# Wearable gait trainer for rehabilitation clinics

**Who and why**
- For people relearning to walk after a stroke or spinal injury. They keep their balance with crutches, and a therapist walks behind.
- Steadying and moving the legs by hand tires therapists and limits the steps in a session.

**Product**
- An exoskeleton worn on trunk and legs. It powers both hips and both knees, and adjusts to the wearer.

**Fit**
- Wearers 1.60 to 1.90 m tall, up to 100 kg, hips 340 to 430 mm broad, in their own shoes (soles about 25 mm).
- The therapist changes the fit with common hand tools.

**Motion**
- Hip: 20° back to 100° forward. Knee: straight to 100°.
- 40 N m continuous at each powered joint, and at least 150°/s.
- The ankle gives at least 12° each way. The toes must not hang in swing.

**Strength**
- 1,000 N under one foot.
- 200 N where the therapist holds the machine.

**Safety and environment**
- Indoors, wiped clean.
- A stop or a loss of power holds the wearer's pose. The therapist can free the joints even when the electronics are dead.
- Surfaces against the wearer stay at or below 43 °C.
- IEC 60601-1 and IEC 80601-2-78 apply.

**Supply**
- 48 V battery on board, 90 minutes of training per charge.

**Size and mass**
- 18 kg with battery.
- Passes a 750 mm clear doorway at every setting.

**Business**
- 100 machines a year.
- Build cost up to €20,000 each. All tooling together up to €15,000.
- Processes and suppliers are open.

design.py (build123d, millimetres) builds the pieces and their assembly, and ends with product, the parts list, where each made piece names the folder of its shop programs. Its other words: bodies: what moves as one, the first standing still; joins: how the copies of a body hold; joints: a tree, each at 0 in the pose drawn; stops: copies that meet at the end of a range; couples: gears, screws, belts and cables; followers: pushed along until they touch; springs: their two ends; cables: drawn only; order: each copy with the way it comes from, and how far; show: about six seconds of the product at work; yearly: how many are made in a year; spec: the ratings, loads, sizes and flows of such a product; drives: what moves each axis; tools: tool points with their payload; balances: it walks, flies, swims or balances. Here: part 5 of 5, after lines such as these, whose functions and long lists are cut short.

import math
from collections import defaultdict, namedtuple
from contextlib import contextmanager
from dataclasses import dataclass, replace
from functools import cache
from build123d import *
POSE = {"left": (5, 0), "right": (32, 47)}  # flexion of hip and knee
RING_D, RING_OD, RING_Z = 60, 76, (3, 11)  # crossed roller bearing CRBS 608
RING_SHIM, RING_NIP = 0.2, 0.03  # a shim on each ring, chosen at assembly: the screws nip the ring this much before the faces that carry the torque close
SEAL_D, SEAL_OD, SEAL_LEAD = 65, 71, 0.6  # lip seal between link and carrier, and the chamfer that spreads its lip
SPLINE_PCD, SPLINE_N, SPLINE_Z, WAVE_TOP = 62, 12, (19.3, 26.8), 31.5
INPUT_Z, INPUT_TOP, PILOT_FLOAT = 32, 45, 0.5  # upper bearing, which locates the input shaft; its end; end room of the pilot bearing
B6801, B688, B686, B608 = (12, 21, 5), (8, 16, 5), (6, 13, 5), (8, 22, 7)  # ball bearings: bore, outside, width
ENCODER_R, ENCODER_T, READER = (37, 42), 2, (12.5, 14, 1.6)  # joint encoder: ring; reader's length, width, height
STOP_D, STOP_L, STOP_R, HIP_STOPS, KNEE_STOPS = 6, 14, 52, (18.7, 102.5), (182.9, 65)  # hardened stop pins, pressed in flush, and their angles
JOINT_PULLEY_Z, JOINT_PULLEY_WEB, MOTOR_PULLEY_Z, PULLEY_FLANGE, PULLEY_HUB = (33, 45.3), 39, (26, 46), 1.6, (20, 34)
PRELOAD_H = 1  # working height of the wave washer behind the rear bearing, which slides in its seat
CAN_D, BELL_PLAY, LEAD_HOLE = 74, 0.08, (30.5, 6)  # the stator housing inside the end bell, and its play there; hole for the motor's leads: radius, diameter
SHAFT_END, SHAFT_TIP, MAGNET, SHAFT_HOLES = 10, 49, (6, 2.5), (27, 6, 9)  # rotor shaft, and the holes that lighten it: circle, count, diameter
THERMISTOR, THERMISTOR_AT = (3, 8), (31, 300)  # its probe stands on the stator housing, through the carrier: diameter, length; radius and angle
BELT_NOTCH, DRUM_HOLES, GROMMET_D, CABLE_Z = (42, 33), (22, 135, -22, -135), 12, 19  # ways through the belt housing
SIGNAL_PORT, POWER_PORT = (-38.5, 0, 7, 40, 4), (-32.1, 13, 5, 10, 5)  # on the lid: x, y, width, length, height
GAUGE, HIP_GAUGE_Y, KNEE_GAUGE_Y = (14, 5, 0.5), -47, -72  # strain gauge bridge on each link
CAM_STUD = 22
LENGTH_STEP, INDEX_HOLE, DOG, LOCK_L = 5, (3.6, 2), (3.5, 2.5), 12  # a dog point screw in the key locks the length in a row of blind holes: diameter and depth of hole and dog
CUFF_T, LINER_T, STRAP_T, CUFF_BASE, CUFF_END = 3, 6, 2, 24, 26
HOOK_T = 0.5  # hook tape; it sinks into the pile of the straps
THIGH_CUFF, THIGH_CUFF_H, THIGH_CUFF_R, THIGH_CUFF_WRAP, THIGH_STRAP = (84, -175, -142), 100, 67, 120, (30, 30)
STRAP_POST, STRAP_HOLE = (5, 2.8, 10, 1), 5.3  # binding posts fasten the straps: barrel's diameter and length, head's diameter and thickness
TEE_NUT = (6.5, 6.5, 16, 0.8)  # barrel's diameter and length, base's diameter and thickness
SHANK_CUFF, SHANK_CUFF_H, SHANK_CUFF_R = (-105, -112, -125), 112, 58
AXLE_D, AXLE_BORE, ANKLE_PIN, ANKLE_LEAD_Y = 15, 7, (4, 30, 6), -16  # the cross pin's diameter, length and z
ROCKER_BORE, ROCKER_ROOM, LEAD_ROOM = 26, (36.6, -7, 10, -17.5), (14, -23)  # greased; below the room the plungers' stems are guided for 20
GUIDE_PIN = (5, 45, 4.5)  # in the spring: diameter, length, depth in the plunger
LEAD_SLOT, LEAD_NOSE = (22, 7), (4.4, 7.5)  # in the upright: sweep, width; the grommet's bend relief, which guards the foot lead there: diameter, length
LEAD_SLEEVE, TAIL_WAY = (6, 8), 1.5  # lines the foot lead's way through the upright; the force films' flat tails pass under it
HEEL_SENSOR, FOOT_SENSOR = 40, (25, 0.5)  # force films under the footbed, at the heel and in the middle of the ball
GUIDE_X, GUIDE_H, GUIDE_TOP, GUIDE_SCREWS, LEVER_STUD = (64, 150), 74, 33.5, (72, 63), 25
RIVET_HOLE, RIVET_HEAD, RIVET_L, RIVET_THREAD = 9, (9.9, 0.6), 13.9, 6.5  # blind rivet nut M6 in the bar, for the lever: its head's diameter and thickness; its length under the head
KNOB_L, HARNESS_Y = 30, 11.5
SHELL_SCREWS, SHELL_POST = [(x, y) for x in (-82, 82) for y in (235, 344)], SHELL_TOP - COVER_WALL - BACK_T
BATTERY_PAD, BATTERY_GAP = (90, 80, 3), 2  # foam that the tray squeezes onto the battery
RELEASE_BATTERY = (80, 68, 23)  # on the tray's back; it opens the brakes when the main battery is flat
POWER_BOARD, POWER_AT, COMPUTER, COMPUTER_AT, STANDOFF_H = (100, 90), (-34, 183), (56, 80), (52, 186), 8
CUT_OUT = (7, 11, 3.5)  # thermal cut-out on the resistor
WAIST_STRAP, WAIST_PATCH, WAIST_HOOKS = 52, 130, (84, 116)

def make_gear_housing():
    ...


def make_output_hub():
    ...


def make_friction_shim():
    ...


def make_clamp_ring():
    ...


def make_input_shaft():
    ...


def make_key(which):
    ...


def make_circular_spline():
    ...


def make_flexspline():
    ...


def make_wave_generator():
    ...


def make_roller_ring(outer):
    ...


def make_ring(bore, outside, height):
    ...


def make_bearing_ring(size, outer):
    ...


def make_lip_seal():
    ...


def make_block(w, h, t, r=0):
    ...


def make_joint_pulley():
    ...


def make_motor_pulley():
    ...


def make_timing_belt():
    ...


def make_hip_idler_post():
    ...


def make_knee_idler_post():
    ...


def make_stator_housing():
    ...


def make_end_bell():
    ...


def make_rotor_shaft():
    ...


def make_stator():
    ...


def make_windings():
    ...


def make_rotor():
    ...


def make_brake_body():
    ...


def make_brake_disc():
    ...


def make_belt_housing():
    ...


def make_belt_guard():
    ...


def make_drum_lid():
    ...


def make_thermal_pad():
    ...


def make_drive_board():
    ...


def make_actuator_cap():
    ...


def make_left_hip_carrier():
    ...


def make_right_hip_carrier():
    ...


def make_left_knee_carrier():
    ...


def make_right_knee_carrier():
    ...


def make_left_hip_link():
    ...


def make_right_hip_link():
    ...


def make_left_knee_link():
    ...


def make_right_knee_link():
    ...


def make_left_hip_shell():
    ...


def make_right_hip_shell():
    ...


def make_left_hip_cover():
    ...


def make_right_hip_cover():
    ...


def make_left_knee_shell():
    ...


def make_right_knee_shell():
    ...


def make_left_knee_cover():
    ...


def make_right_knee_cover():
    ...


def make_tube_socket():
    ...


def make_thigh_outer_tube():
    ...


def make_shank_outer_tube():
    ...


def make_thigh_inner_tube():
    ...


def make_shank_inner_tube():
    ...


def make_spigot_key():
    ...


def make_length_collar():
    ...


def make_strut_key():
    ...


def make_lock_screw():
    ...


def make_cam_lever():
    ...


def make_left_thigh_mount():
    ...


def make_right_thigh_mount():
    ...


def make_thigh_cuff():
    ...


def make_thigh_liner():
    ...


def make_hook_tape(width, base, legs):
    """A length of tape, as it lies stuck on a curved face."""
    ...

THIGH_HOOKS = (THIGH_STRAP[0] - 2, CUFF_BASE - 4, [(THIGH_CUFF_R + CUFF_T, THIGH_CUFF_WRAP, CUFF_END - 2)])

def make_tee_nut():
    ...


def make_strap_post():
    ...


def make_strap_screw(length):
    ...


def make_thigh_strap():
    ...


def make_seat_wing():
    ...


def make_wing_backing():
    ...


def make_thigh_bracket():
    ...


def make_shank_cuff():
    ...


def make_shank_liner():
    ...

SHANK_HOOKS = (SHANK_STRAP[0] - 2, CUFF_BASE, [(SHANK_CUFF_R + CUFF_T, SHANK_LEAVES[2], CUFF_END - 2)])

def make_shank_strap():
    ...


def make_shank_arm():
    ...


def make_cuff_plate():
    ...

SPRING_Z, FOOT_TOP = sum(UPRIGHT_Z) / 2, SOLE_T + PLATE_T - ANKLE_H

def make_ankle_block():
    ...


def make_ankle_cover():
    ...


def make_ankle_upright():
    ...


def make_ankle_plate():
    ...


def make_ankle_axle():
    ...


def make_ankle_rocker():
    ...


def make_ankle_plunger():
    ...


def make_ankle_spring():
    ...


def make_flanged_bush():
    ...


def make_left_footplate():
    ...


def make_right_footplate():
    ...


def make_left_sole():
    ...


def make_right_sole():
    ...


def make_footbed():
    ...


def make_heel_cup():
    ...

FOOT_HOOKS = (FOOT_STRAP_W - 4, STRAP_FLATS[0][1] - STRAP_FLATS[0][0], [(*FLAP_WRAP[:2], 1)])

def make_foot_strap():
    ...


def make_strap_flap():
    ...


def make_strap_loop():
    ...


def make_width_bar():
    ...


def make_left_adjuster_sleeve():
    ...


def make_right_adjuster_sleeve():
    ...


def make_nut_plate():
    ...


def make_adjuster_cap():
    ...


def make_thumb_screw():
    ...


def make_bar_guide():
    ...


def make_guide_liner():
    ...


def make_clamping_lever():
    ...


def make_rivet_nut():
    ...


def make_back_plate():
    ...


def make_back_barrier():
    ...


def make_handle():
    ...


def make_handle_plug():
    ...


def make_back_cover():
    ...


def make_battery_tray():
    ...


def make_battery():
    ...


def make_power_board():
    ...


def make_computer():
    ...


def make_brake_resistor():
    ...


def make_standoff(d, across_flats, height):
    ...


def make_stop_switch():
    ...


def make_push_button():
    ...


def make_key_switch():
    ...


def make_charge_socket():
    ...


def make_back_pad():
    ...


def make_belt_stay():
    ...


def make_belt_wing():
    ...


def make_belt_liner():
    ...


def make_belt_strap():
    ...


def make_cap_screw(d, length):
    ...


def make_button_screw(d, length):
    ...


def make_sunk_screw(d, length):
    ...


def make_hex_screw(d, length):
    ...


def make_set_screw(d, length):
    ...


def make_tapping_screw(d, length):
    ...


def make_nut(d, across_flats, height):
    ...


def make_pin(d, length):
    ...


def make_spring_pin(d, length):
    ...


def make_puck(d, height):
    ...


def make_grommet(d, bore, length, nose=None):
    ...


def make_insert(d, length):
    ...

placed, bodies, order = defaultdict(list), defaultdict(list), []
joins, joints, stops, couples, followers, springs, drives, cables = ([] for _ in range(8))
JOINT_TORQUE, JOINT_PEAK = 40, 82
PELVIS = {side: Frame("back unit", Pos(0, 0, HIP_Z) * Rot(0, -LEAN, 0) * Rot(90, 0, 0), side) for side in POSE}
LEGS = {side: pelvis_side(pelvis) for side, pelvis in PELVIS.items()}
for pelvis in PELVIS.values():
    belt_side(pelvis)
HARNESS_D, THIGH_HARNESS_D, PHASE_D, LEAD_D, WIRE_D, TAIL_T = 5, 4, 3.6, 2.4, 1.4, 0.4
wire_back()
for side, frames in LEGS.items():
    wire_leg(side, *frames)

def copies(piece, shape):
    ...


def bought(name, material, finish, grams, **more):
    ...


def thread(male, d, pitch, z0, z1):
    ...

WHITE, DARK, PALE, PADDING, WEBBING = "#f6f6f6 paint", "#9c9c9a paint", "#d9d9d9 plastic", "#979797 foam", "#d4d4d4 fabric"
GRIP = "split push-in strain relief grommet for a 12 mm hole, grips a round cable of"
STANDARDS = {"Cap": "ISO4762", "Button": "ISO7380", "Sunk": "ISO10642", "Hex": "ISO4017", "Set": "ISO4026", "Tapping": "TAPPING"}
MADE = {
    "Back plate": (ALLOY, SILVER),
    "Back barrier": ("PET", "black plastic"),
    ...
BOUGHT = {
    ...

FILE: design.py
    "Outer ring shim": bought("shim ring 71 x 76 x 0.2, from a set of 0.1 to 0.3 in steps of 0.02", "spring steel", "steel", 0.9),
    "Spacer": bought("spacer ring 8 x 10.5 x 2", "steel C45", "steel", 0.6),
    "Wave generator key": bought("key DIN6885 A 3x3x10", "steel C45", "steel", 0.7),
    "Pulley key": bought("key DIN6885 A 2x2x6", "steel C45", "steel", 0.2),
    "Spigot key": bought("key DIN6885 A 5x5x25", "steel C45", "steel", 4.7),
    "Lock screw": bought("dog point set screw ISO 4028 M5 x 12, 45H, with a locking patch", "hardened steel, 45 HRC", "blackened steel", 1.4, threads=[thread(True, 5, 0.8, 0, DOG[1] + 0.5 - LOCK_L)]),
    "Encoder magnet": {"bought": "MAGNET 6x2.5"},
    "Encoder ring": bought("magnetic code ring 84 x 74 x 2, two tracks, absolute 18 bit", "stainless steel 430", "blackened steel", 15),
    "Encoder reader": bought("encoder read head 5 V, absolute 18 bit, SSI", "FR4", "black plastic", 1),
    "Strain gauge": bought("strain gauge full bridge 350 ohm, 5 V", "polyimide under silicone", "#d8d8d8 plastic", 0.1),
    "Thermistor": bought("NTC thermistor probe 10 kohm, 3 x 8, with leads, 3.3 V", "brass", "nickel", 0.5),
    "Force film": bought("force sensing film 25 mm, 1 kN, 5 V", "PET", "black plastic", 0.5),
    "Signal port": bought("service socket, keyed, 1.25 mm pitch, 5 V", "PA6", "white plastic", 1.5),
    "Power port": bought("power socket XT30, keyed, 60 V 15 A", "PA6", "#e0a020 plastic", 1),
    "Ankle bush": bought("flanged composite bush 15 x 17 x 9, flange 23", "mild steel strip with sintered bronze and PTFE lining", "tin-plated steel", 4.8),
    "Motor lead grommet": bought("push-in cable grommet for a 6 mm hole, 7 long", "rubber EPDM", "black rubber", 0.1),
    "Sensor lead grommet": bought("push-in cable grommet for a 6 mm hole, 4 long", "rubber EPDM", "black rubber", 0.1),
    "Rib grommet": bought("push-in cable grommet for a 6 mm hole, 12 long", "rubber EPDM", "black rubber", 0.2),
    "Lead grommet": bought("split push-in cable grommet for a 12 mm hole, 3 long", "rubber EPDM", "black rubber", 0.2),
    "Ankle grommet": bought("split push-in cable grommet with bend relief, for a 6 mm hole", "rubber EPDM", "black rubber", 0.2),
    "Harness grip": bought(f"{GRIP} {HARNESS_D}", "rubber EPDM", "black rubber", 0.7),
    "Thigh harness grip": bought(f"{GRIP} {THIGH_HARNESS_D}", "rubber EPDM", "black rubber", 0.7),
    "Lead grip": bought(f"{GRIP} {LEAD_D}", "rubber EPDM", "black rubber", 0.8),
    "Thigh hook tape": bought("self-adhesive hook tape 28 wide, 190 long", "fabric", WEBBING, 2),
    "Shank hook tape": bought("self-adhesive hook tape 58 wide, 80 long", "fabric", "#979797 fabric", 1.6),
    "Foot hook tape": bought("sew-on hook tape 38 wide, 50 long", "fabric", WEBBING, 0.6),
    "Belt hook tape": bought("self-adhesive hook tape 116 wide, 84 long", "fabric", WEBBING, 3.5),
    "Battery pad": bought("self-adhesive foam pad 90 x 80 x 3", "foam", "black foam", 3),
    "Cable sleeve": bought("cable sleeve, nylon tube 8 x 6, 92 long", "PA6", "white plastic", 2.3),
    "Cam lever": bought("quick-release cam lever M5 x 22, lever 40 mm", "aluminium", "#d8d8d8 paint", 14, threads=[thread(True, 5, 0.8, -8, -CAM_STUD)]),
    "Clamping lever": bought("adjustable clamping lever M6 x 25, lever 45 mm, zinc", "zinc", "black paint", 38.9, threads=[thread(True, 6, 1, 0, -LEVER_STUD)]),
    "Rivet nut M6": bought("blind rivet nut M6, reduced head, sheet 0.5-3, steel", "mild steel S235", "zinc steel", 3.36, threads=[thread(False, 6, 1, RIVET_THREAD - RIVET_L, -RIVET_L)]),
    "Thumb screw": bought("high knurled thumb screw M5 x 30, head 22", "aluminium", "#d8d8d8 paint", 12, threads=[thread(True, 5, 0.8, 0, -KNOB_L)]),
    "Battery": bought("lithium-ion battery pack 13S2P 48 V 7 Ah 30 A with protection board and thermistor", "lithium cells", "#20509c plastic", 1400),
    "Release battery": bought("lithium-ion battery pack 13S1P 48 V 0.35 Ah 1 A with protection board", "lithium cells", "#20509c plastic", 160),
    "Computer": bought("single-board computer 5 V 10 W with CAN, inertial unit and heat sink", "FR4", "green plastic", 65),
    "Brake resistor": bought("wirewound resistor in an aluminium case, 10 ohm 25 W, 10 times that for a second", "aluminium", "#c8a040 anodised aluminium", 14),
    "Emergency stop": bought("emergency stop button 16 mm, 30 mm head, twist release, 3 NC", "PA6", "red plastic", 16, threads=[thread(True, 16, 1, -0.5, -9.5)]),
    "Power switch": bought("panel push button 16 mm, latching, flush, 3 A", "stainless steel 304", "stainless steel", 16, threads=[thread(True, 16, 1, 0, -15)]),
    "Push button": bought("panel push button 16 mm, momentary, flush, 3 A", "stainless steel 304", "stainless steel", 16, threads=[thread(True, 16, 1, 0, -15)]),
    "Key switch": bought("panel key switch 16 mm, spring return, the key comes out at rest, 1 NO, 3 A", "zinc", "chrome", 20, threads=[thread(True, 16, 1, 0, -15)]),
    "Thermal cut-out": bought("bimetal thermal cut-out 11 x 7 x 3.5, 100 C, opens when hot, 60 V 6.3 A", "PBT", "white plastic", 1),
    "Charge socket": {"bought": "JACK 5.5x2.1"},
    "Panel nut M16": bought("thin panel nut M16x1, hexagon 19, 2.5 thick, brass", "brass", "nickel", 2.4, threads=[thread(False, 16, 1, 0, 2.5)]),
    "Panel nut M8": bought("thin panel nut M8x1, hexagon 13, 4 thick, brass", "brass", "nickel", 3.2, threads=[thread(False, 8, 1, 0, 4)]),
    "Cover post": bought("aluminium standoff M4 x 80, male and female", "aluminium", "aluminium", 9, threads=[thread(True, 4, 0.7, -0.75, -6), thread(False, 4, 0.7, SHELL_POST, SHELL_POST - 8)]),
    "Standoff": bought("brass standoff M3 x 8, male and female", "brass", "brass", 1.8, threads=[thread(True, 3, 0.5, -0.75, -6), thread(False, 3, 0.5, STANDOFF_H, 2)]),
    "Large washer M3": bought("wide washer 3.2 x 12 x 1", "mild steel S235", "zinc steel", 0.8),
    "Large washer M5": bought("large washer ISO7093 M5, 15 x 1, zinc steel", "mild steel S235", "zinc steel", 1.2),
    "Washer M5": {"bought": "ISO7089 M5"},
    "Washer M6": {"bought": "ISO7089 M6"},
    "Tee nut M5": bought("bond-on tee nut M5 x 6.5, flange 16, steel", "mild steel S235", "zinc steel", 1.8, threads=[thread(False, 5, 0.8, TEE_NUT[3], -TEE_NUT[1])]),
    "Strap post": bought("binding post M4, tapped through, barrel 5 x 2.8, flat head 10", "stainless steel 304", "#d9d9d9 paint", 0.6, threads=[thread(False, 4, 0.7, STRAP_POST[3], -STRAP_POST[1])]),
    **{f"Strap screw M4x{length}": bought(f"binding screw M4 x {length}, flat head 10, hexagon socket", "stainless steel 304", "stainless steel", grams, threads=[thread(True, 4, 0.7, 0, -length)]) for length, grams in ((4, 0.9), (6, 1.1))},
    "Insert M5": {"bought": "INSERT M5x6"},
    "Lock nut M5": {"bought": "ISO7040 M5"},
    "Insert M6": {"bought": "INSERT M6x8"},
    "Guide pin": {"bought": "ISO2338 5x45"},
    "Stop pin": bought("hardened dowel pin 6 m6 x 14, steel, ISO 8734", "hardened steel, 60 HRC", "ground steel", 3.1),
    "Cross pin": bought("slotted spring pin ISO 8752 4 x 30, heavy duty, 11.24 kN", "spring steel", "oiled spring steel", 1.77),
}
SCREWS = {piece: {"bought": f"{STANDARDS[piece.split()[0]]} {piece.split()[-1]}"} for piece in placed if piece not in MADE | BOUGHT}


def stride(left, right, seconds):
    """A moment of the gait: flexion of hip and knee and the ankle's lift on each side."""
    angles = {f"{side} {joint}": angle - drawn for side, pose in zip(POSE, (left, right)) for joint, angle, drawn in zip(("hip", "knee", "ankle"), pose, (*POSE[side], 0))}
    return {"move": angles, "seconds": seconds}


STRIKE, STANCE, PUSH, SWING, LIFT = (30, 5, -8), (5, 0, 0), (-12, 12, 13), (32, 47, 0), (85, 95, 0)
WEARER = 100  # kg
LIMBS = [("Thigh cuff", THIGH_CUFF_R, 0.1 * WEARER), ("Shank cuff", SHANK_CUFF_R, 0.06 * WEARER)]  # each cuff carries its part of a leg
LOADS = [*({"joint": f"left {joint}", "newton_metres": JOINT_TORQUE} for joint in ("hip", "knee")), {"on": "Left footplate-1", "newtons": 10 * WEARER}, {"on": "Handle-1", "newtons": 200, "way": [0, 0, 1]}]

if __name__ == "__main__":
    assembly = Compound(children=[
        *copies("Back plate", make_back_plate()),  # Back plate
        *copies("Back barrier", make_back_barrier()),  # Back barrier
        *copies("Battery tray", make_battery_tray()),  # Battery tray
        *copies("Power board", make_power_board()),  # Power board
        *copies("Handle", make_handle()),  # Handle
        *copies("Handle plug", make_handle_plug()),  # Handle plug
        *copies("Back cover", make_back_cover()),  # Back cover
        *copies("Back pad", make_back_pad()),  # Back pad
        *copies("Belt wing", make_belt_wing()),  # Belt wing
        *copies("Belt stay", make_belt_stay()),  # Belt stay
        *copies("Belt liner", make_belt_liner()),  # Belt liner
        *copies("Belt strap", make_belt_strap()),  # Belt strap
        *copies("Width bar", make_width_bar()),  # Width bar
        *copies("Bar guide", make_bar_guide()),  # Bar guide
        *copies("Guide liner", make_guide_liner()),  # Guide liner
        *copies("Left adjuster sleeve", make_left_adjuster_sleeve()),  # Left adjuster sleeve
        *copies("Right adjuster sleeve", make_right_adjuster_sleeve()),  # Right adjuster sleeve
        *copies("Adjuster cap", make_adjuster_cap()),  # Adjuster cap
        *copies("Nut plate", make_nut_plate()),  # Nut plate
        *copies("Left hip carrier", make_left_hip_carrier()),  # Left hip carrier
        *copies("Right hip carrier", make_right_hip_carrier()),  # Right hip carrier
        *copies("Left hip link", make_left_hip_link()),  # Left hip link
        *copies("Right hip link", make_right_hip_link()),  # Right hip link
        *copies("Left hip shell", make_left_hip_shell()),  # Left hip shell
        *copies("Right hip shell", make_right_hip_shell()),  # Right hip shell
        *copies("Left hip cover", make_left_hip_cover()),  # Left hip cover
        *copies("Right hip cover", make_right_hip_cover()),  # Right hip cover
        *copies("Left knee carrier", make_left_knee_carrier()),  # Left knee carrier
        *copies("Right knee carrier", make_right_knee_carrier()),  # Right knee carrier
        *copies("Left knee link", make_left_knee_link()),  # Left knee link
        *copies("Right knee link", make_right_knee_link()),  # Right knee link
        *copies("Left knee shell", make_left_knee_shell()),  # Left knee shell
        *copies("Right knee shell", make_right_knee_shell()),  # Right knee shell
        *copies("Left knee cover", make_left_knee_cover()),  # Left knee cover
        *copies("Right knee cover", make_right_knee_cover()),  # Right knee cover
        *copies("Gear housing", make_gear_housing()),  # Gear housing
        *copies("Output hub", make_output_hub()),  # Output hub
        *copies("Clamp ring", make_clamp_ring()),  # Clamp ring
        *copies("Input shaft", make_input_shaft()),  # Input shaft
        *copies("Joint pulley", make_joint_pulley()),  # Joint pulley
        *copies("Motor pulley", make_motor_pulley()),  # Motor pulley
        *copies("Hip idler post", make_hip_idler_post()),  # Hip idler post
        *copies("Knee idler post", make_knee_idler_post()),  # Knee idler post
        *copies("Stator housing", make_stator_housing()),  # Stator housing
        *copies("End bell", make_end_bell()),  # End bell
        *copies("Rotor shaft", make_rotor_shaft()),  # Rotor shaft
        *copies("Belt housing", make_belt_housing()),  # Belt housing
        *copies("Belt guard", make_belt_guard()),  # Belt guard
        *copies("Drum lid", make_drum_lid()),  # Drum lid
        *copies("Thermal pad", make_thermal_pad()),  # Thermal pad
        *copies("Drive board", make_drive_board()),  # Drive board
        *copies("Actuator cap", make_actuator_cap()),  # Actuator cap
        *copies("Tube socket", make_tube_socket()),  # Tube socket
        *copies("Thigh outer tube", make_thigh_outer_tube()),  # Thigh outer tube
        *copies("Thigh inner tube", make_thigh_inner_tube()),  # Thigh inner tube
        *copies("Shank outer tube", make_shank_outer_tube()),  # Shank outer tube
        *copies("Shank inner tube", make_shank_inner_tube()),  # Shank inner tube
        *copies("Length collar", make_length_collar()),  # Length collar
        *copies("Strut key", make_strut_key()),  # Strut key
        *copies("Left thigh mount", make_left_thigh_mount()),  # Left thigh mount
        *copies("Right thigh mount", make_right_thigh_mount()),  # Right thigh mount
        *copies("Thigh bracket", make_thigh_bracket()),  # Thigh bracket
        *copies("Seat wing", make_seat_wing()),  # Seat wing
        *copies("Wing backing", make_wing_backing()),  # Wing backing
        *copies("Thigh cuff", make_thigh_cuff()),  # Thigh cuff
        *copies("Thigh liner", make_thigh_liner()),  # Thigh liner
        *copies("Thigh strap", make_thigh_strap()),  # Thigh strap
        *copies("Shank arm", make_shank_arm()),  # Shank arm
        *copies("Cuff plate", make_cuff_plate()),  # Cuff plate
        *copies("Shank cuff", make_shank_cuff()),  # Shank cuff
        *copies("Shank liner", make_shank_liner()),  # Shank liner
        *copies("Shank strap", make_shank_strap()),  # Shank strap

        *copies("Ankle block", make_ankle_block()),  # Ankle block
        *copies("Ankle cover", make_ankle_cover()),  # Ankle cover
        *copies("Ankle upright", make_ankle_upright()),  # Ankle upright
        *copies("Ankle plate", make_ankle_plate()),  # Ankle plate
        *copies("Ankle axle", make_ankle_axle()),  # Ankle axle
        *copies("Ankle rocker", make_ankle_rocker()),  # Ankle rocker
        *copies("Ankle plunger", make_ankle_plunger()),  # Ankle plunger
        *copies("Ankle spring", make_ankle_spring()),  # Ankle spring
        *copies("Left footplate", make_left_footplate()),  # Left footplate
        *copies("Right footplate", make_right_footplate()),  # Right footplate
        *copies("Left sole", make_left_sole()),  # Left sole
        *copies("Right sole", make_right_sole()),  # Right sole
        *copies("Footbed", make_footbed()),  # Footbed
        *copies("Heel cup", make_heel_cup()),  # Heel cup
        *copies("Foot strap", make_foot_strap()),  # Foot strap
        *copies("Strap flap", make_strap_flap()),  # Strap flap
        *copies("Strap loop", make_strap_loop()),  # Strap loop
        *copies("Stator", make_stator()),  # Stator
        *copies("Stator windings", make_windings()),  # Stator windings
        *copies("Rotor", make_rotor()),  # Rotor
        *copies("Circular spline", make_circular_spline()),  # Circular spline
        *copies("Flexspline", make_flexspline()),  # Flexspline
        *copies("Wave generator", make_wave_generator()),  # Wave generator
        *copies("Joint bearing outer ring", make_roller_ring(True)),  # Joint bearing outer ring
        *copies("Joint bearing inner ring", make_roller_ring(False)),  # Joint bearing inner ring
        *copies("Motor bearing outer ring", make_bearing_ring(B6801, True)),  # Motor bearing outer ring
        *copies("Motor bearing inner ring", make_bearing_ring(B6801, False)),  # Motor bearing inner ring
        *copies("Input bearing outer ring", make_bearing_ring(B688, True)),  # Input bearing outer ring
        *copies("Input bearing inner ring", make_bearing_ring(B688, False)),  # Input bearing inner ring
        *copies("Pilot bearing outer ring", make_bearing_ring(B686, True)),  # Pilot bearing outer ring
        *copies("Pilot bearing inner ring", make_bearing_ring(B686, False)),  # Pilot bearing inner ring
        *copies("Idler", make_ring(*B608)),  # Idler
        *copies("Friction shim", make_friction_shim()),  # Friction shim
        *copies("Brake", make_brake_body()),  # Brake
        *copies("Brake disc", make_brake_disc()),  # Brake disc
        *copies("Timing belt", make_timing_belt()),  # Timing belt
        *copies("Lip seal", make_lip_seal()),  # Lip seal
        *copies("Wave washer", make_ring(17, 20.6, PRELOAD_H)),  # Wave washer
        *copies("Shim", make_ring(B688[0], 10.5, INPUT_Z - WAVE_TOP)),  # Shim
        *copies("Inner ring shim", make_ring(RING_D + 0.1, SEAL_D, RING_SHIM)),  # Inner ring shim
        *copies("Outer ring shim", make_ring(SEAL_OD, RING_OD - 0.1, RING_SHIM)),  # Outer ring shim
        *copies("Spacer", make_ring(B688[0], 10.5, JOINT_PULLEY_WEB - INPUT_Z - B688[2])),  # Spacer
        *copies("Wave generator key", make_key("wave")),  # Wave generator key
        *copies("Pulley key", make_key("pulley")),  # Pulley key
        *copies("Spigot key", make_spigot_key()),  # Spigot key
        *copies("Lock screw", make_lock_screw()),  # Lock screw
        *copies("Encoder magnet", make_puck(*MAGNET)),  # Encoder magnet
        *copies("Encoder ring", make_ring(2 * ENCODER_R[0], 2 * ENCODER_R[1], ENCODER_T)),  # Encoder ring
        *copies("Encoder reader", make_block(*READER, 2.2)),  # Encoder reader
        *copies("Strain gauge", make_block(*GAUGE)),  # Strain gauge
        *copies("Thermistor", make_puck(*THERMISTOR)),  # Thermistor
        *copies("Force film", make_puck(*FOOT_SENSOR)),  # Force film
        *copies("Signal port", make_block(*SIGNAL_PORT[2:], 3)),  # Signal port
        *copies("Power port", make_block(*POWER_PORT[2:], 1.5)),  # Power port
        *copies("Ankle bush", make_flanged_bush()),  # Ankle bush
        *copies("Motor lead grommet", make_grommet(LEAD_HOLE[1], 4.4, 7)),  # Motor lead grommet
        *copies("Sensor lead grommet", make_grommet(LEAD_HOLE[1], 4.4, 4)),  # Sensor lead grommet
        *copies("Rib grommet", make_grommet(LEAD_HOLE[1], 4.4, 12)),  # Rib grommet
        *copies("Lead grommet", make_grommet(GROMMET_D, 10, 3)),  # Lead grommet
        *copies("Ankle grommet", make_grommet(LEAD_HOLE[1], 3.2, 7, LEAD_NOSE)),  # Ankle grommet
        *copies("Harness grip", make_grommet(GROMMET_D, HARNESS_D - 0.4, 6)),  # Harness grip
        *copies("Thigh harness grip", make_grommet(GROMMET_D, THIGH_HARNESS_D - 0.4, 6)),  # Thigh harness grip
        *copies("Lead grip", make_grommet(GROMMET_D, LEAD_D - 0.2, 6)),  # Lead grip
        *copies("Thigh hook tape", make_hook_tape(*THIGH_HOOKS)),  # Thigh hook tape
        *copies("Shank hook tape", make_hook_tape(*SHANK_HOOKS)),  # Shank hook tape
        *copies("Foot hook tape", make_hook_tape(*FOOT_HOOKS)),  # Foot hook tape
        *copies("Belt hook tape", make_block(*WAIST_HOOKS, HOOK_T)),  # Belt hook tape
        *copies("Battery pad", make_block(*BATTERY_PAD, 5)),  # Battery pad
        *copies("Cable sleeve", make_ring(*LEAD_SLEEVE, LEAD_ROOM[1] + 0.5 - FOOT_TOP - TAIL_WAY)),  # Cable sleeve
        *copies("Cam lever", make_cam_lever()),  # Cam lever
        *copies("Clamping lever", make_clamping_lever()),  # Clamping lever
        *copies("Rivet nut M6", make_rivet_nut()),  # Rivet nut M6
        *copies("Thumb screw", make_thumb_screw()),  # Thumb screw
        *copies("Battery", make_battery()),  # Battery
        *copies("Release battery", make_block(*RELEASE_BATTERY, 4)),  # Release battery
        *copies("Computer", make_computer()),  # Computer
        *copies("Brake resistor", make_brake_resistor()),  # Brake resistor
        *copies("Emergency stop", make_stop_switch()),  # Emergency stop
        *copies("Power switch", make_push_button()),  # Power switch
        *copies("Push button", make_push_button()),  # Push button
        *copies("Key switch", make_key_switch()),  # Key switch
        *copies("Thermal cut-out", make_block(*CUT_OUT, 1)),  # Thermal cut-out
        *copies("Charge socket", make_charge_socket()),  # Charge socket
        *copies("Panel nut M16", make_nut(16, 19, 2.5)),  # Panel nut M16
        *copies("Panel nut M8", make_nut(8, 13, 4)),  # Panel nut M8
        *copies("Cover post", make_standoff(4, 7, SHELL_POST)),  # Cover post
        *copies("Standoff", make_standoff(3, 5.5, STANDOFF_H)),  # Standoff
        *copies("Large washer M3", make_ring(3.2, 12, 1)),  # Large washer M3
        *copies("Large washer M5", make_ring(5.3, 15, 1)),  # Large washer M5
        *copies("Washer M5", make_ring(5.3, 10, 1)),  # Washer M5
        *copies("Washer M6", make_ring(6.4, 12, 1.6)),  # Washer M6
        *copies("Tee nut M5", make_tee_nut()),  # Tee nut M5
        *copies("Strap post", make_strap_post()),  # Strap post
        *copies("Strap screw M4x4", make_strap_screw(4)),  # Strap screw M4x4
        *copies("Strap screw M4x6", make_strap_screw(6)),  # Strap screw M4x6
        *copies("Insert M5", make_insert(5, 6)),  # Insert M5
        *copies("Lock nut M5", make_nut(5, 8, 6.2)),  # Lock nut M5
        *copies("Insert M6", make_insert(6, 8)),  # Insert M6
        *copies("Guide pin", make_pin(*GUIDE_PIN[:2])),  # Guide pin
        *copies("Stop pin", make_pin(STOP_D, STOP_L)),  # Stop pin
        *copies("Cross pin", make_spring_pin(*ANKLE_PIN[:2])),  # Cross pin
        *copies("Button screw M3x6", make_button_screw(3, 6)),  # Button screw M3x6
        *copies("Button screw M3x8", make_button_screw(3, 8)),  # Button screw M3x8
        *copies("Button screw M3x10", make_button_screw(3, 10)),  # Button screw M3x10
        *copies("Button screw M4x6", make_button_screw(4, 6)),  # Button screw M4x6
        *copies("Button screw M4x8", make_button_screw(4, 8)),  # Button screw M4x8
        *copies("Button screw M4x12", make_button_screw(4, 12)),  # Button screw M4x12
        *copies("Button screw M4x20", make_button_screw(4, 20)),  # Button screw M4x20
        *copies("Button screw M5x10", make_button_screw(5, 10)),  # Button screw M5x10
        *copies("Button screw M5x16", make_button_screw(5, 16)),  # Button screw M5x16
        *copies("Button screw M6x16", make_button_screw(6, 16)),  # Button screw M6x16
        *copies("Cap screw M3x10", make_cap_screw(3, 10)),  # Cap screw M3x10
        *copies("Cap screw M3x12", make_cap_screw(3, 12)),  # Cap screw M3x12
        *copies("Cap screw M3x16", make_cap_screw(3, 16)),  # Cap screw M3x16
        *copies("Cap screw M3x40", make_cap_screw(3, 40)),  # Cap screw M3x40
        *copies("Cap screw M3x50", make_cap_screw(3, 50)),  # Cap screw M3x50
        *copies("Cap screw M4x10", make_cap_screw(4, 10)),  # Cap screw M4x10
        *copies("Cap screw M5x25", make_cap_screw(5, 25)),  # Cap screw M5x25
        *copies("Cap screw M6x20", make_cap_screw(6, 20)),  # Cap screw M6x20
        *copies("Cap screw M8x65", make_cap_screw(8, 65)),  # Cap screw M8x65
        *copies("Hex screw M5x16", make_hex_screw(5, 16)),  # Hex screw M5x16
        *copies("Set screw M4x5", make_set_screw(4, 5)),  # Set screw M4x5
        *copies("Set screw M4x6", make_set_screw(4, 6)),  # Set screw M4x6
        *copies("Set screw M5x25", make_set_screw(5, 25)),  # Set screw M5x25
        *copies("Set screw M12x10", make_set_screw(12, 10)),  # Set screw M12x10
        *copies("Sunk screw M3x8", make_sunk_screw(3, 8)),  # Sunk screw M3x8
        *copies("Sunk screw M3x10", make_sunk_screw(3, 10)),  # Sunk screw M3x10
        *copies("Sunk screw M4x6", make_sunk_screw(4, 6)),  # Sunk screw M4x6
        *copies("Sunk screw M4x10", make_sunk_screw(4, 10)),  # Sunk screw M4x10
        *copies("Sunk screw M5x12", make_sunk_screw(5, 12)),  # Sunk screw M5x12
        *copies("Sunk screw M5x14", make_sunk_screw(5, 14)),  # Sunk screw M5x14
        *copies("Sunk screw M5x16", make_sunk_screw(5, 16)),  # Sunk screw M5x16
        *copies("Sunk screw M5x20", make_sunk_screw(5, 20)),  # Sunk screw M5x20
        *copies("Tapping screw 2.2x13", make_tapping_screw(2.2, 13)),  # Tapping screw 2.2x13
        *copies("Tapping screw 2.9x16", make_tapping_screw(2.9, 16)),  # Tapping screw 2.9x16
        *copies("Tapping screw 2.9x19", make_tapping_screw(2.9, 19)),  # Tapping screw 2.9x19
        *copies("Tapping screw 2.9x32", make_tapping_screw(2.9, 32)),  # Tapping screw 2.9x32
    ])

product = {
    "name": "Lower limb rehabilitation exoskeleton",
    "yearly": 100,
    "pieces": {piece: {"folder": piece.lower().replace(" ", "_"), "material": material, "finish": finish} for piece, (material, finish) in MADE.items()} | BOUGHT | SCREWS,
    "bodies": dict(bodies),
    "joins": joins,
    "joints": joints,
    "stops": stops,
    "couples": couples,
    "followers": followers,
    "springs": springs,
    "drives": drives,
    "cables": cables,
    "order": order,
    "tools": [{"on": f"{cuff}-{k}", "at": list((place * Pos(0, 0, CUFF_T + radius)).position), "payload_kg": kg} for cuff, radius, kg in LIMBS for k, place in enumerate(placed[cuff], 1)],
    "balances": True,  # it walks, but its wearer keeps the balance, with crutches
    "show": [stride(PUSH, STRIKE, 0.8), stride(SWING, STANCE, 0.8), stride(STRIKE, PUSH, 0.8), stride(STANCE, SWING, 0.8), stride(STANCE, LIFT, 1), stride(STANCE, STANCE, 0.8), stride(LIFT, STANCE, 1), stride(STANCE, SWING, 1)],
    "spec": {"grams": 18000, "volts": 48, "loads": LOADS},
}
